Our customers have three-axis machining centres and keep asking how to cut five sides of a part in one clamping. I want a 5-axis tilting rotary table that bolts onto the machine they already own. The work turns endlessly and tilts at least 95 degrees one way and 25 the other. Think of parts up to 180 mm across, 120 mm tall and 35 kg, clamping gear included, and they must clear the unit at every angle. The table should reach 70 rpm. They'll also cut while it moves, so no play. Locked, each axis has to stand 600 Nm, and the level table 9,000 N straight down on its middle. Tilted work must not drop if power or air fails. Everything lives in coolant and chips.

It has to sit on a machine table with 18 mm T-slots 100 mm apart, held by M12 bolts. Keep it within 700 x 550 mm, cables aside, under 200 kg, with the bare work surface no more than 340 mm up. Fixtures use 12 mm T-slots, including the 150 mm square zero-point plate most customers have. The machine gives us 5 bar air, 24 V and two spare 200 V outputs for its own 750 W servos (2.4 Nm, 5,000 rpm, 80 mm flange, 19 mm shaft, usual options).

We'll build about 300 a year, and I need the build cost under 9,000 euros. We're a normal machine-tool accessory maker: turning, five-axis milling, grinding, gear cutting, sheet metal, welding and assembly. Foundries, forges, moulders, platers, heat treaters and spring makers are all within reach. Thread grinding has to go outside.

---

## What the work does to the two axes

With the table 100 mm above the tilt axis, a 120 mm tall part has its centre of mass about 160 mm out. Tilted to 90 degrees it asks for 35 × 9.81 × 0.16 = 55 Nm. Locked, each axis must hold 600 Nm. Holding is thus ten times harder than moving, so a clamp takes the heavy cutting torque, and the drive moves the work and takes only light cuts on the way.

## Carrying the table at both ends

The cradle hangs between a drive housing and a far support. The table's middle is 162 mm from the tilt bearing, and the two bearings are 343.5 mm apart. Of 9,000 N, the far bearing takes 9,000 × 162 / 343.5 = 4.2 kN and the tilt bearing 4.8 kN. Held at one end only, the tilt bearing would see 9,000 × 0.162 = 1,460 Nm as well.

I could put the work surface on the tilt axis, which cuts the moment. But the housing rises 115 mm above that axis and would stand that far above the table, in the tool's way. With the surface 100 mm above the axis, only 15 mm of housing stands higher.

The axis is 200 mm up. At 110 degrees the largest part reaches 90 sin 110° + 220 × 0.342 = 160 mm below it, which leaves 40 mm. At −30 degrees the part reaches 188 mm sideways, so the motor cover steps back to 209 mm beside it.

## Moving without play

| Drive | Verdict |
|---|---|
| Direct torque motor | Doesn't use the machine's servos; its brake must hold 55 Nm instead of 0.9 Nm at a geared motor |
| Sliding worm and wheel | Cheap and can lock itself, but wear opens play |
| Balls in a wheel, driven by an hourglass worm | Rolls and can be preloaded; needs a brake. Chosen |

The wheel holds 24 balls of 11 mm at radius 64, so one worm turn moves it one ball. Direct drive at 24:1 gives 2.4 × 24 × 0.8 = 46 Nm, too little. Spur gears of 28 and 70 teeth bring the ratio to 60:1, for 115 Nm and, at the lower torque that 750 W allows there, 5,000 / 60 = 83 rpm. The ball pitch is 16.8 mm and the worm thread 50 mm long with eased ends, so two or three balls share 115 / 0.064 = 1.8 kN.

The groove is 0.006 mm tight on the balls and eases off at its ends, so they enter unloaded. A magnet keeps each ball seated outside the mesh.

A crossed roller bearing, 90 × 130 × 16, carries the table, and another carries the cradle at its drive end. Each takes thrust, side load and moment in 16 mm of length, where a spaced pair would push the table up or lengthen the unit.

## Holding 600 Nm with 5 bar

The ring piston has an area of π/4 × (162² − 80²) = 15,600 mm², which gives 7.8 kN. I allow 6.5 kN after springs, straps and seals, an estimate to be tested. On oiled steel at friction 0.10 and radius 62, a single disc with two faces holds 2 × 0.10 × 6,500 × 0.062 = 81 Nm. Ten turning discs between eleven fixed ones make 20 faces and 806 Nm.

Splined discs would rattle in their splines. These are bolted fast, and slits leave straps that let each friction ring move along the axis only. Discs are 0.4 mm and spacers 0.5 mm, which leaves 0.05 mm per face when eight springs push the piston back.

Air applies the clamp, so lost air releases it. The tilt servo then holds the cradle. It can't take a 600 Nm cut, so the machine must stop the feed when the valve unit's pressure switches report the loss. Without power, a spring-applied 3.2 Nm brake in its motor holds 3.2 × 60 = 192 Nm at the cradle, before losses.

The rotary motor has the same brake, though it makes motor and hood 35 mm longer. Without it, off-centre work on a tilted table could turn when the power goes. With its centre of mass right at the rim of a 180 mm part, 35 kg pulls with 35 × 9.81 × 0.09 = 31 Nm.

## Pieces and how we make them

The cost aim decides three things. Both axes use the same drive, so most turned pieces are made 600 a year. Worm grooves are milled here, then nitrided and superfinished, instead of ground outside. The clamp discs are laser-cut strip.

| Pieces | Material | Process | What it asks of the shape |
|---|---|---|---|
| Housing, cradle, support | Cast iron GJL-300 | Sand cast, stress relieve, mill | Draft, cored oil spaces, stock on seats |
| Base, packer | S355 | Laser cut, drill, mill, grind | Flat plate |
| Tilt shaft, spindle, centre hub, trunnion, stop dogs | 42CrMo4 | Turn, harden, grind | Lead-ins for seals |
| Ball wheel, worm | 31CrMoV9 | Turn, five-axis mill, nitride, grind | Grooves open to the cutter |
| Gear, pinion | 31CrMoV9 | Turn, hob, nitride, grind bore | Room for the hob |
| Faceplate, end plate, piston, backing ring, caps | C45 | Turn, mill | Standard O-ring grooves |
| Motor plates | C45 | Mill | Round corners |
| Clamp discs, spacers | Spring steel | Laser cut from strip | Webs wider than the thickness |
| Covers, lids | DC01; S235 for frames and flange | Laser cut, bend, weld, paint | One bend radius |
| Gaskets | Foam | Laser cut | Flat frames |

The mass limit leaves room for iron. Welded housings would save the patterns but add oil-tight seams to every piece, which doesn't pay at 300 a year.

Motors, bearings, balls, magnets, seals, valves, fittings and screws are bought. A spring maker coils the clamp's return springs to our drawing.

## Building it from the cradle outwards

1. Put magnets and balls in the wheels. Fit bearing, worm and gear to the cradle, push in the spindle, and turn its wheel into mesh.
2. Stack the clamp discs, bolt them up, then add springs, piston and end plate.
3. Fit the rotary motor and its hood. Bolt the tilt shaft to the cradle.
4. Dowel and screw the housing to the base, then build the tilt drive on the cradle's shaft.
5. Slide on the far support, grind its packer to the gap, screw and dowel it.
6. Fit cover, valves, cables and lids. Fill with oil, run in and measure.
7. Fit faceplate and workholding.

## Check against the brief

| Target | Verdict |
|---|---|
| Tilt 95 and 25 degrees, endless turning | Met: 110 and 30, hard stops 2 degrees beyond; no cable crosses the rotary axis |
| Part 180 × 120 clears | Met: 21 mm to the cover, 40 mm to the machine table |
| 35 kg tilted | 55 Nm against 115 Nm calculated; the cradle's own imbalance and acceleration come on top. To be tested |
| 70 rpm | Met: 83 rpm |
| No play | Missed by a little: the ball drive is preloaded, but the spur gears keep 0.06 mm of backlash, which is 0.06 / 43.75 / 24 rad = 12 arc seconds at the table. The gear on each worm must be split and its halves sprung apart to fill the pinion's tooth gaps; the springs have to be sized for the torque of a cut on the move plus that of the tilted work's weight, and add some friction |
| 600 Nm locked | 806 Nm calculated; the faceplate's four M10 screws hold about 4 × 45 kN × 0.038 × 0.1 = 680 Nm before its dowels help. The ten M8 screws that clamp the turning discs to each wheel would hold only 10 × 17 kN × 0.0365 × 0.1 = 620 Nm in grade 8.8; they must be specified as 12.9, for about 1,060 Nm. To be tested |
| 9,000 N down | Trunnion: 4.2 kN × 46.5 mm on 45 mm diameter = 22 MPa. Far bearing 6008: 4.2 kN against a static rating of about 11 kN. Main bearings to be checked against their maker's static rating, then tested |
| No drop | Each axis is held by its servo or, without power, by its brake: 192 Nm before losses, against 55 Nm plus the cradle's own imbalance at the tilt axis and at most 31 Nm at the rotary axis. To be tested |
| Coolant and chips | Lip seals, O-rings and gaskets; to be tested |
| 700 × 550 mm | Met: 646 × about 475 at the worst tilt |
| Under 200 kg | Met on the design mass of 161 kg plus about 4 for the faceplate |
| Surface at most 340 mm up | Met: 300 |
| Machine and fixture interfaces | Met: 18 mm guide slot, M12 slots 100 mm each side, 12 mm T-slots that take the 150 mm zero-point plate; two 750 W servos, 24 V valves and brakes, 5 bar air |
| 9,000 euros | Open: not costed; shared drives, milled grooves and laser-cut discs serve it, but bought parts, castings and machine hours must be priced before release |

These are the trade-offs I accept, except the first, which has to go:

- The spur gears' backlash leaves 12 arc seconds of play at each axis. The model that follows doesn't have the split gears that take it out, and can't be released until it has.
- A milled groove will be less exact than a ground one. Errors beyond its 0.006 mm of preload would open play, so that stays open until grooves are measured; if they stray further, they must be ground outside.
- Shaft and wheel are ground to their main bearing as a set, so a spare bearing must be picked to recorded sizes.
- A worm comes out only after its clamp and wheel.
- The rotary motor's cable loop needs about 240 mm of free room behind it.

design.py (build123d, millimetres) builds the pieces and their assembly, and ends with product, the parts list, where each made piece names the folder of its shop programs. Its other words: bodies: what moves as one, the first standing still; joins: how the copies of a body hold; joints: a tree, each at 0 in the pose drawn; holds_by: the pair that keeps a setting, or hand, or load; stops: copies that meet at the end of a range; couples: gears, screws, belts and cables; springs: their two ends; order: each copy with the way it comes from, and how far; show: about six seconds of the product at work; stands: false if it is held, hung or bolted down; mounted: what a wall, door or bench holds; bends: pressed aside as the other moves; part_of: the larger machine; in_place: wound, tied or threaded where it sits; carries: the load of its use; yearly: how many are made in a year; spec: the ratings, loads, sizes and flows of such a product; harnesses: wires and cables with their ends, holds and runs, cut to length; fills: oil, gas, sand, potting or vacuum in a vessel, not drawn; tolerances: datums, sizes and fits that matter, by piece. Part 1 of 3:

FILE: design.py
"""Tilting rotary table, 160 mm class: two like ball drives of 60:1, each with an air-applied clamp of bolted, flexing discs."""
from math import acos, asin, atan2, cos, degrees, pi, radians, sin, tan

from build123d import *

CENTRE, TABLE_Y, TILT_RANGE, OVERTRAVEL = 200, 290, (-30, 110), 2
TILT_STOPS = (TILT_RANGE[0] - OVERTRAVEL, TILT_RANGE[1] + OVERTRAVEL)
FIT, K5 = 0.04, 0.011  # off a spigot, onto a bearing journal
EDGE = 0.5  # chamfer on the open edges of housing and cradle
G18, G14 = 9.73, 13.16  # ISO 228 G1/8 and G1/4
PITCH = {5: 0.8, 6: 1, 8: 1.25, 10: 1.5, G18: 0.907, G14: 1.337}
CORE = {5: 4.2, 6: 5, 8: 6.8, 10: 8.5, G18: 8.8, G14: 11.8}
TAP_DEPTH = {5: 10, 6: 14, 8: 19, 10: 21, G18: 9, G14: 13}
HEAD = {5: (8.5, 4), 6: (10, 5), 8: (13, 6), 10: (16, 8)}  # ISO 4762: head, key
CLEAR, SINK = {5: 5.5, 6: 6.6, 8: 9, 10: 11}, {5: (10, 5.5), 6: (11, 6.5), 10: (18, 11)}

# Base and tilt housing
BASE_X, BASE_Y, BASE_T, BASE_R = (-143, 116), (-13, 523), 19, 2
GUIDE_X, GUIDE_W, GUIDE_DEPTH = sum(BASE_X) / 2, 18, 5  # for guide blocks 18 h7
GUIDE_SIDES, GUIDE_HOLES = (GUIDE_X - GUIDE_W / 2, GUIDE_X + GUIDE_W / 2), [(GUIDE_X, y) for y in (10, 500)]
BASE_JACKS = [(x, y) for x in (-110, 95) for y in (165, 505)]  # M8, for jacking screws
EAR_X, EAR_Y = -188, (195, 235)  # carries the third eye bolt clear of the cradle
HOLD_DOWNS, HOLD_SLOT = [(x, y) for x in BASE_X for y in (265, 400)], (73, 14)  # M12 bolts in the T-slots 100 each side of the guide
LEFT, RIGHT, TOP = -135, 108, 315
FACE_R, SHOULDER_R, SHOULDER_Y, BEVEL_X, BEVEL_Y, BEVEL_Z = 111, 129, 23, -110, 30, 300
POCKET_X, POCKET_Z, POCKET_R, POCKET_DEPTH, POCKET_DRAFT = (-109, 85), (49, 283), 26, 4, 25
LUG_X, LUG_Y, EYE, BLANK, DRAIN_AT = 86, 116, (72, 130), (-124, 143), (86, 30)
TOP_HOLES = [(-55, 136), (-3, 108)]  # M5
HOUSING_SCREWS = [(x, y) for x in (-115, -35, 62) for y in (22, 132)]
HOUSING_DOWELS, DOWEL_D, DOWEL_L, DOWEL_SEAT = [(-90, 22), (88, 132)], 10, 30, 17
PIN_D, PIN_L, PIN_IN, LONG_PIN_L = 8, 20, 11, 50  # hardened dowels, and how far they enter their blind holes
PIN_POSITION, GROUND_POSITION = 0.02, 0.01  # position zones of the faceplate's reamed and the spindle's jig-ground dowel holes
PIN_FLOAT = 1  # the second dowel of housing and motor plate stands in a slot, this much longer, that points at the first
HOUSING_ROOMS = [((-86, 36, 30), (96, 120, 78)), ((-42, 68, 60), (42, 102, 150)),
                 ((-120, 38, 226), (-90, 116, 300)), ((-108, 68, 220), (-20, 104, 290))]  # cored oil spaces

# One axis, along its shaft from the middle of the ball wheel
BACK, PLATE_SEAT, FLOOR, PORT_Z, SPIGOT_END, PACK_FRONT, RING_SEAT = -86, -76, -66, -64.5, -61.5, -34, -28  # depths
CHAMBER_END, BEARING_Z, BEARING_W, CAP_SEAT, FRONT, NOSE = 14, 34, 16, 52, 64, 70
PLATE_D, SPIGOT_D, PISTON_D, CHAMBER_D, SHOULDER_D, BEARING_D, CAP_D = 190, 164, 162, 142, 118, 130, 164  # bores behind the end plate
BACK_BORES = [(PLATE_D, PLATE_SEAT), (SPIGOT_D, SPIGOT_END), (PISTON_D, RING_SEAT), (CHAMBER_D, CHAMBER_END), (SHOULDER_D, BEARING_Z)]
LEAD_INS, LEAD_IN, LEAD_IN_L = [(SPIGOT_D, PLATE_SEAT), (PISTON_D, SPIGOT_END)], 1, 2.5  # the piston's seal passes the air port unsqueezed
CAP_GAP, THIN_CORD, CAP_RING_Z = 0.1, 2, 50.5  # the cap bears on the outer ring, clear of its seat
FRONT_BORES = [(CAP_D, CAP_SEAT), (BEARING_D + 5.4, CAP_RING_Z), (BEARING_D, BEARING_Z)]
DEPTH, BEARING_TOP = FRONT - BACK, BEARING_Z + BEARING_W
TAIL, TAIL_D, WHEEL_BORE, BEARING_BORE, NOSE_D, WHEEL_SEAT = BACK - 1, 55, 55.5, 90, 100, 10  # seats and nose
# Shaft and wheel are ground to their gauged main bearing, and the three stay a set
SEAT_PLAY, NIP, SET_BAND = 0.002, 0.02, 0.005  # play of ring and wheel on the seat, grip on the ring's width, and how far a set's diameters may stray
TAIL_FIT, SEAT_FIT, WHEEL_END = TAIL_D - FIT, BEARING_BORE - SEAT_PLAY, BEARING_Z + NIP
BOSS_D, BOSS_FLOOR, BOSS_END, BOSS_RING_Z, BOSS_SINK = 70, -70, -56, -63, 12.5  # centre hub on the tilt shaft
NOSE_BORE, THROUGH_BORE, SHAFT_BORE, NOSE_TAP = 55, 40, 20, 15  # the spindle's and the tilt shaft's bores
HUB_SEAL, TAIL_SEAL, NOSE_SEAL, FAR_SEAL = (BOSS_D, 90, 10), (TAIL_D, 90, 10), (NOSE_D, 120, 12), (45, 60, 8)  # DIN 3760
FLANGE_D, FLANGE_Z, PILOT_D, PILOT_H = 136, (74, 88), 60, 5
HUB_TAP, GEAR_NUT = 8, (32, 9.5)

# Ball drive and spur gears, along the worm from its throat
BALLS, BALL_D, BALL_R, WORM_OFFSET, RIM_D, RIM_W = 24, 11, 64, 84, 127, 18
ARCH_R, GROOVE_CONTACT, POCKET_CONTACT = 0.53 * BALL_D, 55, 65  # pointed arches: the ball bears at these angles from their roots, clear of root and lip
PRELOAD, RUN_IN = 0.006, 0.05  # the groove is this much tight on the ball, and falls away at its ends so that balls enter unloaded
# Groove and pockets are fine-milled, nitrided and superfinished, for want of a thread grinder
MAGNET_D, MAGNET_H, MAGNET_R = 5, 3, 55.35  # 0.15 under the ball, which must not load it
WORM_HALF, WORM_SHANK, WORM_BEARING, CENTRE_HOLE = 25, 28, (20, 52, 15), 4.6
FAR_SEAT, NEAR_SEAT, CASE_FLOOR, GEAR_Z, WORM_END, CASE_FACE = -71, 76, 96, (108, 122), 133, -LEFT
SHIM_T = 1  # ground to the gauged bore and worm: the far shim centres the worm, the near one preloads its bearings
WORM_FLOOR = FAR_SEAT - SHIM_T
NEAR_FACE, WORM_RELIEF, WORM_CAP_D, CAP_T = NEAR_SEAT + WORM_BEARING[2], 44, 78, 9
MODULE, GEAR_TEETH, PINION_TEETH, BACKLASH = 1.25, 70, 28, 0.03
GEAR_KEY, GEAR_KEY_Z, PINION_Z, SET_SCREW_Z = (6, 6, 20, 3.5, 2.8), 106, (107, 123, 139), 132  # DIN 6885: width, height, length, in shaft, in hub
MOTOR_OFFSET, GEAR_ROOM, PINION_ROOM = MODULE * (GEAR_TEETH + PINION_TEETH) / 2, 95, 44
MOUNT_X, MOUNT_W, MOUNT_T, MOUNT_HOLE, MOUNT_RECESS, MOUNT_TAP = (-57, 110), 116, 16, 40, 4.6, 10
MOUNT_SCREWS, MOUNT_PINS = [(x, y) for x in (-47, 26, 100) for y in (-49, 49)], [(MOTOR_OFFSET, y) for y in (-47, 47)]
MOTOR_W, MOTOR_SPIGOT, MOTOR_SHAFT, MOTOR_REACH, MOTOR_EAR, MOTOR_L = 80, 70, 19, 40, 8, 150  # servo 80 flange, with brake

# Clamp: 6.5 kN net at 5 bar on 20 oiled faces, radius 62, friction 0.10, holds 800 Nm
# Both sets of discs are bolted fast between spacers; their friction rings hang on straps that give along the axis only
ROTORS, DISC_T, SPACER_T, DISC_D, DISC_BORE, PACK_D, RIM_BORE, DRUM_D, RING_T = 10, 0.4, 0.5, 132, 116, PISTON_D - 0.5, 144, 90, 2
DISC_PITCH, DISC_GAP, PISTON_GAP = DISC_T + SPACER_T, (SPACER_T - DISC_T) / 2, 0.2
FIXED_Z = [PACK_FRONT - DISC_T - DISC_PITCH * i for i in range(ROTORS + 1)]
TURNING_Z = [z - DISC_GAP - DISC_T for z in FIXED_Z[:-1]]
PACK_BACK, DRUM_END, STROKE = FIXED_Z[-1], FIXED_Z[0] - DISC_GAP, round(PISTON_GAP + 2 * ROTORS * DISC_GAP, 2)
SLIT_W, BRIDGE_W, FIXED_SLITS, TURNING_SLITS = 1, 6, (6, 66.5, 71.5), (4, 46, 57)  # slits in a row, and the radii of the two rows
HUB_D, HUB_END, PISTON_WEB, PISTON_RIM = 80, -55, -56, -52
CORD, GROOVE_W, GROOVE_DEPTH, SLIDING_DEPTH, PLATE_RING_Z, OUTER_RING_Z, INNER_RING_Z = 3, 4, 2.5, 2.65, -71, -57, -61
SPRINGS, SPRING_D, SPRING_WIRE, SPRING_Z, SPRING_FREE = 8, 8, 1.4, -63, 22.5  # 760 N in all at rest
SPRING_L = PACK_BACK - RING_T - SPRING_Z

# Cradle, far support, stops and faceplate
CRADLE_Y, CRADLE_HALF, BULGE_X, CASE_Y, PORT_X = (FLANGE_Z[1] - BACK, TABLE_Y + CASE_FACE), 102, -120, 372, 100
CRADLE_ROOMS = [((-48, 204, 182), (86, 378, 220)), ((-92, 250, 186), (-36, 330, 211))]
TRUNNION_D, TRUNNION_IN, FAR_BEARING, FAR_BEARING_Z = FAR_SEAL[0], 38, (40, 68, 15), 22
TRUNNION_FIT, TRUNNION_VENT, FAR_FLOAT = 0.06, 8, 1  # the main bearing alone locates the cradle along its axis
SUPPORT_Y, SUPPORT_T, SUPPORT_HALF, FOOT_HALF, FOOT_ROOT, FOOT_H, SUPPORT_CAP_D = 442, 44, 49, 90, 53, 20, 94
PACKER_T = 4  # ground to the gap that is left under the support as it hangs on the trunnion
SUPPORT_SCREWS = [(x, SUPPORT_Y + SUPPORT_T / 2 + y) for x in (-68, 68) for y in (-12, 12)]
SUPPORT_DOWELS = [(x, SUPPORT_Y + SUPPORT_T / 2) for x in (-80, 80)]  # reamed through support and base once aligned; here in each piece
SOLE, BASE_EYES = CENTRE - BASE_T - PACKER_T, [(-70, 508), (EAR_X + 20, sum(EAR_Y) / 2)]
DOG_D, DOG_H, DOG_R, DOG_SPIGOT = 24, 19, 96, (16, 8)
FACEPLATE_D, FACEPLATE_T, FACEPLATE_BORE, FACEPLATE_SINK, SKIRT = 160, 30, 50, 17, 5  # the skirt shields the nose seal
SLOT_W, SLOT_HEAD, SLOT_LIP, SLOT_DEPTH, SLOT_START = 12, 20, 12, 20, 42  # ISO 299 T-slot 12
BLOCK_W, BLOCK_D, BLOCK_T, BLOCK_SINK, BLOCK_SPINDLE, BADGE, BADGE_T, BADGE_Z = 150, 184, 35, 12, 16, (91, 25), 6, 20
KEY_PLAY = 0.1  # the slot key sets the zero-point plate roughly; it is indicated before its screws are tightened
STUDS, STUD_D, BUSH_D, BUSH_H = GridLocations(96, 96, 2, 2).locations, 20, 26, 26  # zero-point plate 96

# Covers
SHEET, BEND_R, FLANGE_T, FRAME_T, FRAME_RIM, GASKET_T, GASKET_GAP = 2, 2, 8, 6, 16, 2, 1.3  # frames and gaskets
COVER_X, COVER_Y, COVER_Z, STEP_X, STEP_Z = (-340, LEFT - FLANGE_T), (12, 300), (33, 307), -209, 297
INNER_Y = (COVER_Y[0] + SHEET, COVER_Y[1] - SHEET)
NOTCH_Y = 160  # behind this the cover keeps left of its step, clear of the tilted table and its work
WINDOW_Y, WINDOW_Z, FLANGE_SCREWS = (14, 145), (57, 254), [(8, 307), (8, 26), (138, 272), (138, 47)]  # window and inner screws
TOP_SCREWS = [(x, y) for x in (-329, -273, -217) for y in (21, 291)] + [(x, 156) for x in (-329, -217)]
SIDE_SCREWS = [(y, 44 + 80 * i) for y in (21, 291) for i in range(4)] + [(156, z) for z in (44, 293)]
HOOD_X, HOOD_Z, HOOD_L, HOOD_GAP, HOOD_SCREWS = 13, 1, 186, 0.3, (48, 78)
VENT = (-230, 280)  # lets the valves' exhaust out through the cover's floor
GLAND_D, GLAND_H, SOCKET_D, SOCKET_H, FITTING_H, LEAD_D, CONDUIT_D = 16, 22, 25, 20, 18, 8, 20.5  # glands, sockets and fittings
WALL_GLANDS, WALL_CONDUIT = [(-292, 238), (-318, 195)], (-280, 276)
WALL_SOCKETS = [(-262, 60), (-262, 140), (-262, 100), (-312, 60), (-312, 140)]  # tilt and rotary power, valves, tilt and rotary encoder
COIL_AT, COIL_R, TIE_LOOP, TIE_T, TIE_W, TIE_ANGLES = (-234, 165), 124, (32, 104), 1.2, 4.8, (146, 240, 320, 90)
LID_TOP = COVER_Z[1] + GASKET_GAP + SHEET
VALVE_AT, VALVE_SCREWS, VALVE_PORTS, VALVE_H, EARTH_AT = (228, 218), (-42, 42), (-22, 0, 22), 42, (200, 60)


def polar(r, angle):
    return r * cos(radians(angle)), r * sin(radians(angle))


def circle_of(d, count, start=0):
    return [polar(d / 2, start + 360 * i / count) for i in range(count)]


PLATE_SCREWS = [polar(87, a + half) for half in (0, 180) for a in (15, 50, 75, 90, 105, 130, 165)]
JACK_HOLES, OPTION_HOLES, OPTION_PINS = circle_of(174, 6), circle_of(124, 4, 15) + circle_of(124, 4, -15), circle_of(124, 2)
HUB_LARGE, HUB_SMALL = circle_of(45, 4, 18), circle_of(48, 4, 45)
CAP_SCREWS, SHAFT_SCREWS, NOSE_SCREWS = circle_of(146, 8, 22.5), circle_of(118, 8, 22.5), circle_of(76, 4, 45)
WORM_CAP_SCREWS, SUPPORT_CAP_SCREWS, MOTOR_SCREWS = circle_of(64, 4, 45), circle_of(81, 4, 45), circle_of(90, 4, 45)
PACK_SCREWS, SPRING_SEATS, PULLER_HOLES = circle_of(152, 16)[2:-1], circle_of(144, SPRINGS, 11.25), circle_of(124, 2)  # no screws over the worm
WHEEL_HOLES, NOSE_PINS, BLOCK_SCREWS = circle_of(73, 12), circle_of(2 * SLOT_START, 2), circle_of(116, 4)
WHEEL_PINS, WHEEL_SCREWS = WHEEL_HOLES[::6], WHEEL_HOLES[1:6] + WHEEL_HOLES[7:]

# Frames of the two drives, the tilt drive first
AXES = TILT, TURN = Pos(0, -BACK, CENTRE) * Rot(X=-90), Pos(0, TABLE_Y, CENTRE)
WORMS = [Plane((0, -BACK, CENTRE - WORM_OFFSET), (0, 0, 1), (-1, 0, 0)).location, Pos(-WORM_OFFSET, TABLE_Y, CENTRE) * Rot(X=-90)]
PACKS = [TILT * Rot(Z=90), TURN * Rot(Z=180)]
CASES = [WORMS[0] * Pos(Z=CASE_FACE), WORMS[1] * Pos(Z=CASE_FACE) * Rot(Z=180)]
MOTORS = [case * Pos(MOTOR_OFFSET, 0, MOUNT_T) for case in CASES]
PINIONS = [case * Pos(MOTOR_OFFSET, 0, -CASE_FACE) * Rot(Z=180 / PINION_TEETH) for case in CASES]
POCKETS = [Rot(Z=360 * i / BALLS) * Rot(Y=90) for i in range(BALLS)]
AIR_PORTS = [TILT * Pos(LEFT, -40, PORT_Z) * Rot(Y=-90), TURN * Pos(-PORT_X, 44, PORT_Z) * Rot(Y=-90)]
DRAINS = [Pos(DRAIN_AT[0], 3, DRAIN_AT[1]) * Rot(X=90), TURN * Pos(PORT_X, -30, -11) * Rot(Y=90)]
LEVELS = [TILT * Pos(RIGHT - 3, 30) * Rot(Y=90), TURN * Pos(PORT_X, 30, 6) * Rot(Y=90)]
FILLERS = [Pos(LEFT + 1, 86, 241) * Rot(Y=-90), TURN * Pos(-WORM_OFFSET, 115, FRONT - 1)]  # above the oil at every tilt
AIR_DRILL, OIL_DRILL, SPOT_D = (68, 36), (44, 22), 18
DOG_GAP = 2 * degrees(asin(DOG_D / 2 / DOG_R))
DOGS = [TILT * Pos(*polar(DOG_R, 180 + a), FRONT) for a in (TILT_STOPS[0] - DOG_GAP, TILT_STOPS[1] + DOG_GAP)]
CRADLE_FACE = TILT * Pos(Z=FLANGE_Z[1]) * Rot(X=180)
STRIKER = CRADLE_FACE * Pos(-DOG_R, 0)
SUPPORT, TRUNNION = [Pos(0, y, CENTRE) * Rot(X=-90) for y in (SUPPORT_Y, CRADLE_Y[1])]
FACEPLATE, BLOCK = TURN * Pos(Z=NOSE), TURN * Pos(Z=NOSE + FACEPLATE_T)
BLOCK_FRONT = Pos(0, -BLOCK_W / 2, BADGE_Z) * Rot(X=90)
HOOD_HOLES = [Pos(x, s * MOUNT_W / 2, MOUNT_T / 2) * Rot(X=-90 * s) for s in (-1, 1) for x in HOOD_SCREWS]
GLANDS = [Pos(x, COVER_Y[1], z) * Rot(X=-90) for x, z in WALL_GLANDS]
CONDUITS = [Pos(WALL_CONDUIT[0], COVER_Y[1], WALL_CONDUIT[1]) * Rot(X=-90), CASES[1] * Pos(MOTOR_OFFSET, 0, HOOD_L)]
SOCKETS = [Pos(x, COVER_Y[1], z) * Rot(X=-90) for x, z in WALL_SOCKETS]
VALVE, EARTH = [Plane((STEP_X - SHEET, *spot), (0, 1, 0), (-1, 0, 0)).location for spot in (VALVE_AT, EARTH_AT)]
WALL_STUDS = [VALVE * Pos(x, 0) for x in VALVE_SCREWS] + [EARTH]
TIES = [Pos(*COIL_AT, z) * Rot(Z=a) for a, z in zip(TIE_ANGLES, (LID_TOP, LID_TOP, TOP, LID_TOP))]
UNION, UNION_L = TIES[1] * Pos(COIL_R - 20, 36, TIE_LOOP[1] + 5) * Rot(Z=28) * Rot(X=-82), 35
UP, DOWN = [(Align.CENTER, Align.CENTER, end) for end in (Align.MIN, Align.MAX)]


def section(*corners):
    """Half section of a turned piece; each corner is (diameter, z) or (diameter, z, chamfer)."""
    with BuildSketch() as half:
        Polygon(*[(d / 2, z) for d, z, *_ in corners], align=None)
        for d, z, size in [c for c in corners if len(c) == 3]:
            chamfer(half.vertices().sort_by_distance((d / 2, z))[0], size)
    return Plane.XZ * half.face()


def groove(d, root, start, end):
    return (d, start), (root, start), (root, end), (d, end)


def panel(us, vs, radius=0, rim=0, holes=(), hole_d=CLEAR[6]):
    """A rectangle between two pairs of limits; with a rim, a frame."""
    w, h = us[1] - us[0], vs[1] - vs[0]
    with BuildSketch() as flat:
        with Locations((sum(us) / 2, sum(vs) / 2)):
            RectangleRounded(w, h, radius) if radius else Rectangle(w, h)
            if rim:
                RectangleRounded(w - 2 * rim, h - 2 * rim, 5, mode=Mode.SUBTRACT)
        if holes:
            with Locations(*holes):
                Circle(hole_d / 2, mode=Mode.SUBTRACT)
    return flat.face()


def at(points, z=0, frame=Pos()):
    return [frame * Pos(x, y, z) for x, y in points]


def under(points, z):
    return [place * Rot(X=180) for place in at(points, z)]


def drill(places, d, depth):
    with Locations(*places):
        Cylinder(d / 2, depth, align=DOWN, mode=Mode.SUBTRACT)


def twist_drill(places, d, depth):
    drill(places, d, depth)
    with Locations(*[place * Pos(Z=-depth) for place in places]):
        Cone(0, d / 2, 0.3 * d, align=DOWN, mode=Mode.SUBTRACT)


def core_depth(d, depth):
    return depth + 3 * PITCH[d]


def tap(places, d, depth=None):
    drill(places, d, depth or TAP_DEPTH[d])
    drill(places, CORE[d], core_depth(d, depth or TAP_DEPTH[d]))


def counterbore(places, d, through, depth=None):
    drill(places, CLEAR[d], through)
    drill(places, SINK[d][0], depth or SINK[d][1])


def dowel_slot(pair, d):
    (x0, y0), (x1, y1) = pair
    with BuildSketch() as slot:
        with Locations((x1, y1)):
            SlotOverall(d + PIN_FLOAT, d + FIT / 2, rotation=degrees(atan2(y1 - y0, x1 - x0)))
    return slot.face()


def hexagon(across, z):
    with BuildSketch(Plane.XY.offset(z)) as flat:
        RegularPolygon(across / 2, 6, major_radius=False)
    return flat.sketch


def key_outline(key, d, z):
    with BuildSketch(Plane.YZ.offset(d / 2 - key[3])) as flat:
        with Locations((0, z)):
            SlotOverall(key[2], key[0], rotation=90)
    return flat.sketch


def keyway(key, d):
    extrude(panel((0, d / 2 + key[4]), (-key[0] / 2, key[0] / 2)), DEPTH, both=True, mode=Mode.SUBTRACT)


def gear_outline(teeth, z):
    """Involute teeth of 20 degrees."""
    pitch_r, pressure = MODULE * teeth / 2, radians(20)
    flank = []
    for r in (pitch_r - 1.25 * MODULE, pitch_r, pitch_r + MODULE):
        roll = acos(min(pitch_r * cos(pressure) / r, 1))
        flank.append((r, degrees((pi / 2 - BACKLASH / MODULE) / teeth + tan(pressure) - pressure - tan(roll) + roll)))
    with BuildSketch(Plane.XY.offset(z)) as flat:
        with BuildLine():
            for i in range(teeth):
                rise, fall, following = [[polar(r, 360 * k / teeth + s * a) for r, a in flank] for k, s in ((i, -1), (i, 1), (i + 1, -1))]
                ThreePointArc(*rise)
                Line(rise[2], fall[2])
                ThreePointArc(*fall)
                Line(fall[0], following[0])
        make_face()
    return flat.sketch


def drive_seats(i):
    """Bores, gear case, air passage and tapped holes of one drive."""
    axis, worm, case = AXES[i], WORMS[i], CASES[i]
    for d, z in BACK_BORES:
        drill([axis * Pos(Z=z)], d, z - BACK)
    for d, z in FRONT_BORES:
        drill([axis * Pos(Z=FRONT)], d, FRONT - z)
    for d, z in LEAD_INS:
        with Locations(axis * Pos(Z=z)):
            Cone(d / 2 + LEAD_IN, d / 2, LEAD_IN_L, align=UP, mode=Mode.SUBTRACT)
    tap([PACKS[i] * place for place in under(PACK_SCREWS, RING_SEAT)], 5)
    drill(at(MOUNT_PINS, 0, case), PIN_D, PIN_IN + 1)
    drill([case], WORM_BEARING[1], CASE_FACE - WORM_FLOOR)
    drill([case], WORM_RELIEF, CASE_FACE - WORM_FLOOR + 3)
    drill([case], GEAR_ROOM, CASE_FACE - CASE_FLOOR)
    drill([case * Pos(MOTOR_OFFSET, 0)], PINION_ROOM, CASE_FACE - CASE_FLOOR)
    tap([axis * place for place in under(PLATE_SCREWS, PLATE_SEAT)] + at(WORM_CAP_SCREWS, CASE_FLOOR, worm), 5)
    tap(at(CAP_SCREWS, CAP_SEAT, axis) + at(MOUNT_SCREWS, 0, case), 6)
    tap([AIR_PORTS[i]], G18)
    drill([AIR_PORTS[i]], 5, AIR_DRILL[i])
    ports = [DRAINS[i], LEVELS[i], FILLERS[i]]
    drill([port * Pos(Z=5) for port in ports + [AIR_PORTS[i]]], SPOT_D, 5)
    tap(ports, G14)
    twist_drill(ports, CORE[G14], OIL_DRILL[i])


def dog_seats(places):
    drill(places, *DOG_SPIGOT)
    tap([place * Pos(Z=-DOG_SPIGOT[1]) for place in places], 10)


def housing_relief():
    """What the casting leaves off its block: the round shoulder, the bevel and the end pocket."""
    over, slope = 10, (SHOULDER_R - FACE_R) / SHOULDER_Y
    with BuildPart() as relief:
        with BuildSketch(Plane.XY.offset(CENTRE)):
            Polygon((FACE_R - slope * over, -over), (CENTRE, -over), (CENTRE, DEPTH + over), (SHOULDER_R + 3, DEPTH + over), (SHOULDER_R, SHOULDER_Y), align=None)
        revolve(axis=Axis((0, 0, CENTRE), (0, -1, 0)), revolution_arc=90)
        extrude(Plane.XZ.offset(-LUG_Y) * panel((-over, LUG_X), (CENTRE, 2 * CENTRE + over)), LUG_Y - DEPTH - over, taper=-2, mode=Mode.SUBTRACT)
        with BuildSketch(Plane.YZ.offset(BEVEL_X)):
            Polygon((-BEVEL_Y, 2 * BEVEL_Z - TOP), (2 * BEVEL_Y, 2 * TOP - BEVEL_Z), (-BEVEL_Y, 2 * TOP - BEVEL_Z), align=None)
        extrude(amount=RIGHT - BEVEL_X)
        (x0, x1), (z0, z1) = POCKET_X, POCKET_Z
        with BuildSketch(Plane.XZ) as pocket:
            Polygon((x0, z0), (x1, z0), (x1, CENTRE), (0, z1), (x0, z1), align=None)
            fillet(pocket.vertices(), POCKET_R)
        extrude(amount=-POCKET_DEPTH, taper=POCKET_DRAFT)
        extrude(pocket.sketch, over, taper=-POCKET_DRAFT)
    return relief.part


def oil_rooms(boxes):
    with BuildPart() as room:
        for low, high in boxes:
            box = Solid.make_box(*(Vector(high) - Vector(low)), Plane(low))
            add(box.fillet(6, box.edges()))
    return room.part


def make_housing():
    with BuildPart() as housing:
        extrude(Pos(Z=BASE_T) * panel((LEFT, RIGHT), (0, DEPTH)), TOP - BASE_T)
        chamfer(housing.edges().filter_by(Axis.X).group_by(Axis.Z)[-1].sort_by(Axis.Y)[0], 2)
        chamfer(housing.edges().group_by(Axis.Y)[0].sort_by(Axis.Z)[:-1], EDGE)
        add([housing_relief(), oil_rooms(HOUSING_ROOMS)], mode=Mode.SUBTRACT)
        crown = [edge for edge in housing.edges().filter_by_position(Axis.Z, BEVEL_Z + 1, TOP + 1) if not edge.is_interior]
        step_and_lug = [edge for edge in crown if round(edge.center().X) == BEVEL_X or LUG_Y <= round(edge.center().Y) < DEPTH]
        chamfer([*housing.edges().group_by(Axis.Y)[-1], *step_and_lug], EDGE)
        for x, z, d in ((0, CENTRE, PLATE_D), (*DRAIN_AT, SPOT_D)):
            with Locations(Pos(x, 0, z) * Rot(X=-90)):
                Cone(d / 2 + EDGE, d / 2 - EDGE, 2 * EDGE, align=UP, mode=Mode.SUBTRACT)
        drive_seats(0)
        dog_seats(DOGS)
        tap(under(HOUSING_SCREWS, BASE_T) + at([EYE], TOP), 10)
        tap(at(TOP_HOLES, TOP), 5)
        drill(under(HOUSING_DOWELS[:1], BASE_T), DOWEL_D, DOWEL_SEAT)
        extrude(Pos(Z=BASE_T) * dowel_slot(HOUSING_DOWELS, DOWEL_D), DOWEL_SEAT, mode=Mode.SUBTRACT)
        tap([Pos(LEFT, y, z) * Rot(Y=-90) for y, z in FLANGE_SCREWS] + at([BLANK], TOP), 6)
    return housing.part


def cradle_outline(stock=0):
    """Across the tilt axis, drafted both ways from it, with the bulge for the worm."""
    half, low, high = CRADLE_HALF, PLATE_SEAT - stock, FRONT + stock
    with BuildSketch(Plane.XZ.shift_origin((0, 0, CENTRE))) as flat:
        Polygon((-half, low), (half, low), (half + 2, 0), (half, high - 12), (half - 12, high), (-half, high),
                (-half - 1, 42), (BULGE_X, 20), (BULGE_X - 1, 0), (BULGE_X, -20), (-half - 1, -42), align=None)
        fillet(flat.vertices().filter_by(lambda v: v.X < -half - 0.5 and v.Y != 0), 10)
    return flat.sketch


def cradle_case():
    with BuildPart() as case:
        extrude(Pos(Z=CENTRE) * panel((-WORM_OFFSET - MOUNT_X[1] - 2, -WORM_OFFSET), (CASE_Y, CRADLE_Y[1] + 5), 5), MOUNT_W / 2, both=True, taper=1.5)
    return case.part


def make_cradle():
    with BuildPart() as cradle:
        extrude(Pos(Y=CRADLE_Y[0]) * cradle_outline(), CRADLE_Y[0] - CRADLE_Y[1])
        chamfer(cradle.edges().filter_by(Axis.Y, reverse=True), EDGE)
        add(cradle_case())
        split(bisect_by=Plane.XZ.offset(-CRADLE_Y[1]))
        add(oil_rooms(CRADLE_ROOMS), mode=Mode.SUBTRACT)
        drive_seats(1)
        drill([CRADLE_FACE], PILOT_D, PILOT_H + 1)
        tap(at(SHAFT_SCREWS, 0, CRADLE_FACE), 8)
        dog_seats([STRIKER])
        drill([TRUNNION], TRUNNION_D, TRUNNION_IN)
    return cradle.part


def make_base():
    with BuildPart() as base:
        with BuildSketch() as outline:
            add([panel(BASE_X, BASE_Y, BASE_R), panel((EAR_X, 0), EAR_Y, 12)])
            with Locations(*HOLD_DOWNS):
                SlotOverall(*HOLD_SLOT, mode=Mode.SUBTRACT)
            fillet([v for v in outline.vertices() if any((Vector(v) - Vector(mouth)).length < HOLD_SLOT[1] for mouth in HOLD_DOWNS)], BASE_R)
        extrude(amount=BASE_T)
        extrude(panel(GUIDE_SIDES, BASE_Y), GUIDE_DEPTH, mode=Mode.SUBTRACT)
        counterbore(under(HOUSING_SCREWS, 0), 10, BASE_T)
        drill(at(HOUSING_DOWELS + SUPPORT_DOWELS, BASE_T), DOWEL_D, BASE_T)
        tap(at(BASE_JACKS, BASE_T), 8)
        tap(at(GUIDE_HOLES, BASE_T), 6, BASE_T)
        tap(at(BASE_EYES + SUPPORT_SCREWS, BASE_T), 10)
    return base.part


def support_body(stock=0):
    """Drafted toward the cap, with stock on its sole and feet."""
    foot = SOLE - FOOT_H - 3
    side = [(FOOT_HALF, SOLE + 4), (FOOT_HALF, foot), (SUPPORT_HALF, foot), (SUPPORT_HALF, 0)]
    with BuildPart() as body:
        with BuildSketch(Plane.XY.offset(-stock)) as flat:
            Polygon(*[(-x, y) for x, y in side], *side[::-1], align=None)
            fillet(flat.vertices().filter_by(lambda v: v.Y > 1 and abs(v.X) < FOOT_ROOT), 8)
            Circle(SUPPORT_HALF)
        extrude(amount=SUPPORT_T + 2 * stock, taper=1.2)
    return body.part


def foot_seats():
    return [panel(sorted((s * FOOT_ROOT, s * (FOOT_HALF + 12))), (SOLE - FOOT_H - 22, SOLE - FOOT_H), 6.5) for s in (-1, 1)]


def on_sole(points):
    return [Pos(x, SOLE, y - SUPPORT_Y) * Rot(X=-90) for x, y in points]


def make_support():
    with BuildPart() as support:
        add(support_body())
        split(bisect_by=Plane.XZ.offset(-SOLE))
        extrude(foot_seats(), SUPPORT_T, mode=Mode.SUBTRACT)
        drill([Pos(Z=SUPPORT_T)], FAR_SEAL[1], SUPPORT_T)
        drill([Pos(Z=SUPPORT_T)], FAR_BEARING[1], SUPPORT_T - FAR_BEARING_Z + FAR_FLOAT)
        tap(at(SUPPORT_CAP_SCREWS, SUPPORT_T), 5)
        drill(on_sole(SUPPORT_SCREWS), CLEAR[10], FOOT_H)
        drill(on_sole(SUPPORT_DOWELS), DOWEL_D, FOOT_H)
    return support.part


def make_packer():
    return flat_piece(panel((-FOOT_HALF, FOOT_HALF), (SUPPORT_Y, SUPPORT_Y + SUPPORT_T), 2, 0, SUPPORT_SCREWS + SUPPORT_DOWELS, CLEAR[10]), PACKER_T)


def flanged_cap(d, spigot, height, bore, floor, screws):
    with BuildPart() as cap:
        revolve(section((0, -height), (spigot - FIT, -height, 0.5), (spigot - FIT, 0), (d, 0), (d, CAP_T, 0.5), (0, CAP_T)))
        drill([Pos(Z=floor)], bore, height + floor)
        counterbore(at(screws, CAP_T), 5, CAP_T)
    return cap.part


def make_support_cap():
    return flanged_cap(SUPPORT_CAP_D, FAR_BEARING[1], SUPPORT_T - FAR_BEARING_Z - FAR_BEARING[2] - FAR_FLOAT, FAR_SEAL[1], 0, SUPPORT_CAP_SCREWS)


def make_worm_cap():
    return flanged_cap(WORM_CAP_D, WORM_BEARING[1], CASE_FLOOR - NEAR_FACE - SHIM_T, WORM_RELIEF, CAP_T, WORM_CAP_SCREWS)


def make_trunnion():
    d, journal = TRUNNION_D + TRUNNION_FIT, FAR_BEARING[0] + K5
    shoulder = SUPPORT_Y + FAR_BEARING_Z - CRADLE_Y[1]
    end = shoulder + FAR_BEARING[2] + 2
    with BuildPart() as trunnion:
        revolve(section((0, -TRUNNION_IN), (d, -TRUNNION_IN, 1.5), (d, shoulder, 0.5), (journal, shoulder), (journal, end, 1), (0, end)))
        Hole(TRUNNION_VENT / 2)
    return trunnion.part


def make_stop_dog():
    spigot, depth = DOG_SPIGOT[0] - FIT / 2, DOG_SPIGOT[1] - 0.5
    with BuildPart() as dog:
        revolve(section((0, -depth), (spigot, -depth, 0.5), (spigot, 0), (DOG_D, 0, 0.5), (DOG_D, DOG_H, 0.5), (0, DOG_H)))
        counterbore([Pos(Z=DOG_H)], 10, DOG_H + depth)
    return dog.part


def main_shaft(bore, tail, *nose):
    """Tail, the shoulder to which the wheel is bolted and dowelled, one seat for wheel and bearing, then the nose."""
    with BuildPart() as shaft:
        revolve(section((bore, tail, 1), (TAIL_FIT, tail, 1), (TAIL_FIT, WHEEL_SEAT), (SEAT_FIT, WHEEL_SEAT, 1),
                        (SEAT_FIT, BEARING_TOP), (NOSE_D, BEARING_TOP, 1), *nose))
        tap(under(WHEEL_SCREWS, WHEEL_SEAT), 8)
        drill(under(WHEEL_PINS, WHEEL_SEAT), PIN_D, PIN_IN + 1)
    return shaft.part


def make_tilt_shaft():
    z0, z1 = FLANGE_Z
    with BuildPart() as shaft:
        add(main_shaft(SHAFT_BORE, BOSS_FLOOR, (NOSE_D, z0), (FLANGE_D, z0, 1), (FLANGE_D, z1, 1), (PILOT_D - FIT, z1), (PILOT_D - FIT, z1 + PILOT_H, 1), (SHAFT_BORE, z1 + PILOT_H)))
        drill(at(SHAFT_SCREWS, z1), CLEAR[8], z1 - z0)
        tap(under(HUB_LARGE, BOSS_FLOOR), 5)
    return shaft.part


def make_centre_hub():
    """Goes on after the wheel, whose screws it partly covers, and carries the seal's land."""
    with BuildPart() as hub:
        revolve(section((SHAFT_BORE, TAIL, 1), (BOSS_D, TAIL, 1), (BOSS_D, BOSS_END, 1), (TAIL_D, BOSS_END, 0.5),
                        *groove(TAIL_D, TAIL_D + 3, BOSS_RING_Z + 1.4, BOSS_RING_Z - 1.4), (TAIL_D, BOSS_FLOOR), (SHAFT_BORE, BOSS_FLOOR)))
        counterbore(under(HUB_LARGE, TAIL), 5, BOSS_FLOOR - TAIL, BOSS_SINK)
        tap(under(HUB_SMALL, TAIL), 5)
    return hub.part


def make_spindle():
    with BuildPart() as spindle:
        add(main_shaft(THROUGH_BORE, TAIL, (NOSE_D, NOSE, 1), (NOSE_BORE, NOSE, 0.5), (NOSE_BORE, NOSE - 15), (THROUGH_BORE, NOSE - 15)))
        tap(at(NOSE_SCREWS, NOSE), 10, NOSE_TAP)
        drill(at(NOSE_PINS, NOSE), PIN_D, PIN_IN + 1)
    return spindle.part


def make_faceplate():
    recess, top = NOSE_D + FIT / 2, FACEPLATE_T
    with BuildPart() as plate:
        revolve(section((THROUGH_BORE, 0), (recess, 0), (recess, -SKIRT, 0.5), (FACEPLATE_D, -SKIRT, 1), (FACEPLATE_D, top, 1),
                        (FACEPLATE_BORE, top, 0.5), (FACEPLATE_BORE, top - 15), (THROUGH_BORE, top - 15)))
        for width, height in ((SLOT_W, SLOT_DEPTH), (SLOT_HEAD, SLOT_DEPTH - SLOT_LIP)):
            with BuildSketch(Plane.XY.offset(top - SLOT_DEPTH)):
                with PolarLocations(FACEPLATE_D / 2, 4):
                    SlotCenterToCenter(FACEPLATE_D - 2 * SLOT_START, width)
            extrude(amount=height, mode=Mode.SUBTRACT)
        counterbore(at(NOSE_SCREWS, top), 10, top, FACEPLATE_SINK)
        drill(at(NOSE_PINS, top), PIN_D, top)
    return plate.part


def make_bearing_cap():
    bore, spigot, d, flange = NOSE_SEAL[1], BEARING_D - FIT, CAP_D - 0.5, CAP_SEAT + CAP_GAP
    with BuildPart() as cap:
        revolve(section((bore, BEARING_TOP), (spigot, BEARING_TOP, 0.5), (spigot, flange), (d, flange, 0.5), (d, FRONT, 0.5), (bore, FRONT, 0.5)))
        counterbore(at(CAP_SCREWS, FRONT), 6, FRONT - CAP_SEAT)
    return cap.part


def arch(d, contact):
    """One flank of a pointed arch about a ball at the origin: its root on the x axis, where the ball touches, and its end."""
    x, y = polar(d / 2 - ARCH_R, contact)
    return (x + (ARCH_R**2 - y**2) ** 0.5, 0), polar(d / 2, contact), (0, y + (ARCH_R**2 - x**2) ** 0.5)


def ball_seat():
    flank = [(r, -depth) for depth, r in arch(BALL_D, POCKET_CONTACT)]
    with BuildPart() as seat:
        with BuildSketch(Plane.XZ):
            with BuildLine():
                ThreePointArc(*flank)
                Polyline(flank[2], (0, 0), flank[0])
            make_face()
        revolve()
        Cylinder(MAGNET_D / 2 + 0.05, BALL_R - MAGNET_R, align=DOWN)
    return seat.part


def make_ball_wheel():
    """Its hub nips the bearing's inner ring as its web meets the shaft's shoulder."""
    half, seat = RIM_W / 2, ball_seat()
    with BuildPart() as wheel:
        revolve(section((WHEEL_BORE, DRUM_END, 0.5), (DRUM_D, DRUM_END, 0.5), (DRUM_D, -half), (RIM_D, -half, 1), (RIM_D, half, 1), (NOSE_D, half),
                        (NOSE_D, WHEEL_END, 0.5), (BEARING_BORE, WHEEL_END, 0.5), (BEARING_BORE, WHEEL_SEAT), (WHEEL_BORE, WHEEL_SEAT, 1)))
        with Locations(*[pocket * Pos(Z=BALL_R) for pocket in POCKETS]):
            add(seat, mode=Mode.SUBTRACT)
        drill(at(WHEEL_SCREWS, WHEEL_SEAT), CLEAR[8], WHEEL_SEAT - DRUM_END)
        drill(at(WHEEL_PINS, WHEEL_SEAT), PIN_D, WHEEL_SEAT - DRUM_END)
    return wheel.part


def worm_blank():
    d, journal, shoulder, end = WORM_BEARING[0], WORM_BEARING[0] + K5, FAR_SEAT + WORM_BEARING[2], GEAR_Z[1]
    with BuildPart() as blank:
        revolve(section((0, FAR_SEAT + 4), (CENTRE_HOLE, FAR_SEAT), (journal, FAR_SEAT, 1), (journal, shoulder), (WORM_SHANK, shoulder),
                        (WORM_SHANK, NEAR_SEAT), (journal, NEAR_SEAT), (journal, end - 2.5), (d - 2, end - 2.5), (d - 2, end), (d, end), (d, WORM_END, 1),
                        (CENTRE_HOLE, WORM_END), (0, WORM_END - 4)))
        rim = WORM_OFFSET - (BALL_R + 1) * cos(asin(WORM_HALF / (BALL_R + 1)))
        with BuildSketch(Plane.XZ):
            with BuildLine():
                RadiusArc((rim, -WORM_HALF), (rim, WORM_HALF), BALL_R + 1)
                Polyline((rim, WORM_HALF), (0, WORM_HALF), (0, -WORM_HALF), (rim, -WORM_HALF))
            make_face()
        revolve()
    return blank.part


def make_worm():
    """The groove is the path of a ball while the worm turns once for each pocket of the wheel; its arch points away from the wheel's axis."""
    root, *flank = arch(BALL_D - PRELOAD, GROOVE_CONTACT)
    with BuildSketch() as profile:
        with BuildLine():
            ThreePointArc(root, *flank)
            Line(flank[1], (-1, 0))
            mirror(about=Plane.XZ)
        make_face()
    stations = []
    for turn in range(-720, 721, 15):
        r = BALL_R + RUN_IN * (max(abs(turn) - 360, 0) / 180) ** 2
        stations.append(Rot(Z=turn) * Pos(WORM_OFFSET, 0) * Rot(Y=turn / BALLS) * Plane((-r, 0, 0), (-1, 0, 0), (0, WORM_OFFSET - polar(r, turn / BALLS)[0], r / BALLS)).location)
    with BuildPart() as worm:
        add(worm_blank())
        loft([station * profile.face() for station in stations], mode=Mode.SUBTRACT)
        extrude(key_outline(GEAR_KEY, WORM_BEARING[0], GEAR_KEY_Z), GEAR_KEY[1], mode=Mode.SUBTRACT)
    return worm.part


def make_gear():
    with BuildPart() as gear:
        extrude(gear_outline(GEAR_TEETH, GEAR_Z[0]), GEAR_Z[1] - GEAR_Z[0])
        with Locations(Pos(Z=NEAR_FACE)):
            Cylinder(16, GEAR_Z[0] - NEAR_FACE, align=UP)
        Hole(WORM_BEARING[0] / 2, WORM_END)
        keyway(GEAR_KEY, WORM_BEARING[0])
        drill(at(WORM_CAP_SCREWS, GEAR_Z[1]), CLEAR[8], GEAR_Z[1] - GEAR_Z[0])  # the worm comes out with its gear on
    return gear.part


def make_pinion():
    start, hub, end = PINION_Z
    with BuildPart() as pinion:
        extrude(gear_outline(PINION_TEETH, start), hub - start)
        with Locations(Pos(Z=hub)):
            Cylinder(15.5, end - hub, align=UP)
        Hole(MOTOR_SHAFT / 2, end)
        keyway(GEAR_KEY, MOTOR_SHAFT)
        drill([Pos(Z=SET_SCREW_Z) * Rot(X=90)], 5, MOTOR_SHAFT)
    return pinion.part


def make_end_plate():
    (_, seal_d, seal_w), spigot, d, bore = HUB_SEAL, SPIGOT_D - FIT, PLATE_D - 0.5, BOSS_D + 1
    with BuildPart() as plate:
        revolve(section((seal_d, BACK, 0.5), (d, BACK, 0.5), (d, PLATE_SEAT, 0.5), (spigot, PLATE_SEAT),
                        *groove(spigot, SPIGOT_D - 2 * GROOVE_DEPTH, PLATE_RING_Z - GROOVE_W / 2, PLATE_RING_Z + GROOVE_W / 2), (spigot, FLOOR, 1), (HUB_D - 0.1, FLOOR),
                        (HUB_D - 0.1, HUB_END, 1), (bore, HUB_END), (bore, BACK + seal_w), (seal_d, BACK + seal_w)))
        counterbore(under(PLATE_SCREWS, BACK), 5, PLATE_SEAT - BACK)
        tap(under(JACK_HOLES, BACK), 5)
        tap(under(OPTION_HOLES, BACK), 5, HUB_TAP)
        tap(under(OPTION_PINS, BACK), 8, HUB_TAP)
    return plate.part


def make_piston():
    d, half, nose, heel = PISTON_D - 0.1, GROOVE_W / 2, PACK_BACK - PISTON_GAP, PISTON_D - 7
    with BuildPart() as piston:
        revolve(section((HUB_D, FLOOR, 0.5), (HUB_D + 8, FLOOR), (HUB_D + 8, FLOOR + 0.5), (heel, FLOOR + 0.5), (heel, FLOOR + 4), (d, FLOOR + 4, 0.5),
                        *groove(d, PISTON_D - 2 * SLIDING_DEPTH, OUTER_RING_Z - half, OUTER_RING_Z + half), (d, PISTON_RIM, 0.5), (DISC_D, PISTON_RIM),
                        (DISC_D, nose), (DISC_BORE, nose), (DISC_BORE, PISTON_WEB), (HUB_D, PISTON_WEB, 0.5),
                        *groove(HUB_D, HUB_D + 2 * SLIDING_DEPTH, INNER_RING_Z + half, INNER_RING_Z - half)))
        drill(at(SPRING_SEATS, PISTON_RIM), SPRING_D + 0.5, PISTON_RIM - SPRING_Z)
        tap(under(PULLER_HOLES, FLOOR), 5, HUB_TAP)
    return piston.part


def ring(bore, d, height):
    with BuildPart() as tube:
        Cylinder(d / 2, height, align=UP)
        Hole(bore / 2)
    return tube.part


def make_backing_ring():
    with BuildPart() as backing:
        revolve(section((DISC_BORE, PACK_FRONT), (PACK_D, PACK_FRONT, 0.5), (PACK_D, RING_SEAT, 0.5), (DISC_BORE, RING_SEAT, 0.5)))
        drill(at(PACK_SCREWS, RING_SEAT), CLEAR[5], RING_SEAT - PACK_FRONT)
    return backing.part


def pack_ring(bore, d, thickness, holes, screw, slits=(0,)):
    """A flat ring of the clamp; two staggered rows of slits leave straps between them."""
    count, *rows = slits
    with BuildPart() as flat:
        with BuildSketch():
            Circle(d / 2)
            Circle(bore / 2, mode=Mode.SUBTRACT)
            with Locations(*holes):
                Circle(CLEAR[screw] / 2, mode=Mode.SUBTRACT)
            for row, r in enumerate(rows):
                half = 180 / count - degrees((BRIDGE_W + SLIT_W) / 2 / r)
                with PolarLocations(0, count, 180 * row / count):
                    SlotArc(Edge.make_three_point_arc(polar(r, -half), (r, 0), polar(r, half)), SLIT_W, mode=Mode.SUBTRACT)
        extrude(amount=thickness)
    return flat.part


def make_fixed_disc():
    return pack_ring(DISC_BORE, PACK_D, DISC_T, PACK_SCREWS, 5, FIXED_SLITS)


def make_turning_disc():
    return pack_ring(WHEEL_BORE, DISC_D, DISC_T, WHEEL_HOLES, 8, TURNING_SLITS)


def make_outer_spacer():
    return pack_ring(RIM_BORE, PACK_D, SPACER_T, PACK_SCREWS, 5)


def make_inner_spacer():
    return pack_ring(WHEEL_BORE, DRUM_D, SPACER_T, WHEEL_HOLES, 8)


def make_disc_washer():
    return pack_ring(WHEEL_BORE, DRUM_D, RING_T, WHEEL_SCREWS, 8)


def make_spring_plate():
    return pack_ring(DISC_D + 2, PACK_D, RING_T, PACK_SCREWS, 5)


def make_spring():
    return ring(SPRING_D - 2 * SPRING_WIRE, SPRING_D, SPRING_L)


def make_motor_plate():
    seat = Pos(MOTOR_OFFSET, 0, MOUNT_T)
    with BuildPart() as plate:
        extrude(panel(MOUNT_X, (-MOUNT_W / 2, MOUNT_W / 2), BEND_R), MOUNT_T)
        drill([seat], MOUNT_HOLE, MOUNT_T)
        drill([seat], MOTOR_SPIGOT, MOUNT_RECESS)
        tap(at(MOTOR_SCREWS, 0, seat) + HOOD_HOLES, 6, MOUNT_TAP)  # blind, as the gear case behind holds oil
        counterbore(at(MOUNT_SCREWS, MOUNT_T), 6, MOUNT_T)
        drill(under(MOUNT_PINS[:1], 0), PIN_D, PIN_IN + 1)  # the dowels set the gears' centre distance
        extrude(dowel_slot(MOUNT_PINS, PIN_D), PIN_IN + 1, mode=Mode.SUBTRACT)
    return plate.part


def bent(*corners):
    """Section of a bent sheet from the corners of its middle line."""
    with BuildSketch() as strip:
        with BuildLine():
            FilletPolyline(*corners, radius=BEND_R + SHEET / 2)
        trace(line_width=SHEET)
    return strip.face()


def make_cover_flange():
    with BuildPart() as flange:
        with BuildSketch(Plane.YZ.offset(COVER_X[1])):
            add(panel((0, NOTCH_Y + 8), (BASE_T + 0.5, TOP), 2, holes=FLANGE_SCREWS))
            add(panel(WINDOW_Y, WINDOW_Z, 2), mode=Mode.SUBTRACT)
        extrude(amount=FLANGE_T)
    return flange.part


def cover_notch():
    return panel((STEP_X - SHEET, 0), (NOTCH_Y - SHEET, 2 * COVER_Y[1]), BEND_R + SHEET)


def make_cover_shell():
    (x0, x1), front, floor = COVER_X, COVER_Y[0] + SHEET / 2, COVER_Z[0] + SHEET / 2
    with BuildPart() as shell:
        extrude(Plane.YZ.offset(x0) * bent((front, COVER_Z[1]), (front, floor), (INNER_Y[1], floor)), x1 - x0, dir=(1, 0, 0))
        drill(under([VENT], COVER_Z[0]), CLEAR[6], SHEET)
        extrude(Pos(Z=COVER_Z[0]) * cover_notch(), SHEET, mode=Mode.SUBTRACT)
        fillet(shell.edges().filter_by(Axis.Z).group_by(Axis.Y)[-1].sort_by(Axis.X)[-1], BEND_R)
        extrude(Pos(Z=STEP_Z) * panel((STEP_X, x1), COVER_Y), COVER_Z[1] - STEP_Z, mode=Mode.SUBTRACT)
    return shell.part

def make_cover_back():
    far, near, x = COVER_Y[1] - SHEET / 2, NOTCH_Y - SHEET / 2, STEP_X - SHEET / 2
    with BuildPart() as back:
        extrude(Pos(Z=COVER_Z[0]) * bent((COVER_X[0], far), (x, far), (x, near), (COVER_X[1], near)), COVER_Z[1] - COVER_Z[0], dir=(0, 0, 1))
        extrude(Pos(Z=STEP_Z) * panel(COVER_X, (0, NOTCH_Y + BEND_R)), COVER_Z[1] - STEP_Z, mode=Mode.SUBTRACT)
        drill(GLANDS, GLAND_D + 0.4, SHEET)
        drill(SOCKETS + CONDUITS[:1], SOCKET_D + 0.4, SHEET)
        drill(WALL_STUDS, 5, SHEET)
    return back.part


def make_cover_step():
    x, z = STEP_X - SHEET / 2, STEP_Z - SHEET / 2
    with BuildPart() as step:
        extrude(Plane.XZ.offset(-INNER_Y[0]) * bent((COVER_X[1], z), (x, z), (x, COVER_Z[1])), NOTCH_Y - SHEET - INNER_Y[0], dir=(0, 1, 0))
        extrude(Pos(Z=COVER_Z[1]) * panel((STEP_X - SHEET, STEP_X), (INNER_Y[0], NOTCH_Y + BEND_R)), STEP_Z + BEND_R - COVER_Z[1])
    return step.part


def flat_piece(outline, thickness):
    with BuildPart() as piece:
        extrude(outline, thickness)
    return piece.part


def make_top_frame():
    return flat_piece(panel((COVER_X[0], STEP_X - SHEET), INNER_Y, BEND_R, FRAME_RIM + 2, TOP_SCREWS, 6), FRAME_T)


def make_side_frame():
    return flat_piece(panel(INNER_Y, (COVER_Z[0] + SHEET, COVER_Z[1] - FRAME_T), BEND_R, FRAME_RIM, SIDE_SCREWS, 6), FRAME_T)


def make_top_gasket():
    return flat_piece(panel((COVER_X[0], STEP_X), COVER_Y, 2, FRAME_RIM + 2, TOP_SCREWS), GASKET_T)


def make_side_gasket():
    return flat_piece(panel(COVER_Y, COVER_Z, 2, FRAME_RIM + 4, SIDE_SCREWS), GASKET_T)


def make_top_lid():
    return flat_piece(panel((COVER_X[0] - GASKET_GAP - SHEET, STEP_X), COVER_Y, 2, 0, TOP_SCREWS), SHEET)


def make_side_lid():
    return flat_piece(panel(COVER_Y, COVER_Z, 2, 0, SIDE_SCREWS), SHEET)


def make_hood():
    x, y = MOUNT_X[1] + HOOD_GAP + SHEET / 2, (MOUNT_W + SHEET) / 2 + HOOD_GAP
    with BuildPart() as hood:
        extrude(Pos(Z=HOOD_Z) * bent((HOOD_X, -y), (x, -y), (x, y), (HOOD_X, y)), HOOD_L - HOOD_Z, dir=(0, 0, 1))
        drill([hole * Pos(Z=HOOD_GAP + SHEET) for hole in HOOD_HOLES], CLEAR[6], SHEET)
    return hood.part


def make_hood_end():
    x, z = HOOD_X + SHEET / 2, HOOD_L - SHEET / 2
    with BuildPart() as end:
        extrude(Plane.XZ * bent((x, MOUNT_T + HOOD_GAP), (x, z), (MOUNT_X[1] + HOOD_GAP, z)), MOUNT_W / 2 + HOOD_GAP, both=True)
        fillet(end.edges().filter_by(Axis.Z).group_by(Axis.X)[-1], BEND_R)
        drill([Pos(MOTOR_OFFSET, 0, HOOD_L)], SOCKET_D + 0.4, SHEET)
    return end.part


# Bought parts
def make_cap_screw(d, length):
    head, key = HEAD[d]
    with BuildPart() as screw:
        revolve(section((0, -length), (d, -length, 0.6), (d, 0), (head, 0), (head, d, d / 12), (0, d)))
        extrude(hexagon(key, d), -0.55 * d, mode=Mode.SUBTRACT)
    return screw.part


def make_button_screw():
    with BuildPart() as screw:
        with BuildSketch(Plane.XZ):
            with BuildLine():
                Polyline((2.4, 3.3), (0, 3.3), (0, -10), (3, -10), (3, 0), (5.25, 0), (5.25, 0.5))
                RadiusArc((2.4, 3.3), (5.25, 0.5), 6)
            make_face()
        revolve()
        extrude(hexagon(4, 3.3), -2, mode=Mode.SUBTRACT)
    return screw.part


def make_headless_screw(d, length, key):
    with BuildPart() as screw:
        revolve(section((0, -length), (d, -length, 0.6), (d, 0), (0, 0)))
        extrude(hexagon(key, 0), -length / 2, mode=Mode.SUBTRACT)
    return screw.part


def make_pin(d, length):
    with BuildPart() as pin:
        Cylinder(d / 2, length, align=UP)
    return pin.part


def make_ball():
    with BuildPart() as ball:
        Sphere(BALL_D / 2)
    return ball.part


def make_o_ring(bore, cord):
    with BuildPart() as o_ring:
        Torus((bore + cord) / 2, cord / 2)
    return o_ring.part


def make_lip_seal(shaft, d, width):
    with BuildPart() as seal:
        revolve(section((shaft + 1, 0), (shaft - 0.3, 2 - width), (shaft + 3, 1 - width), (shaft + 4, -2), (d - 4, -2), (d - 4, -width), (d, -width), (d, 0, 0.5)))
    return seal.part


def make_bearing(bore, d, width, split_d):
    rings = []
    for seat, race in ((bore, split_d), (d, split_d + 0.1)):
        with BuildPart() as one:
            revolve(section((seat, 0), (race, 0), (race, width / 2 - 2), (race + 4, width / 2), (race, width / 2 + 2), (race, width), (seat, width)))
        rings.append(one.part)
    return rings
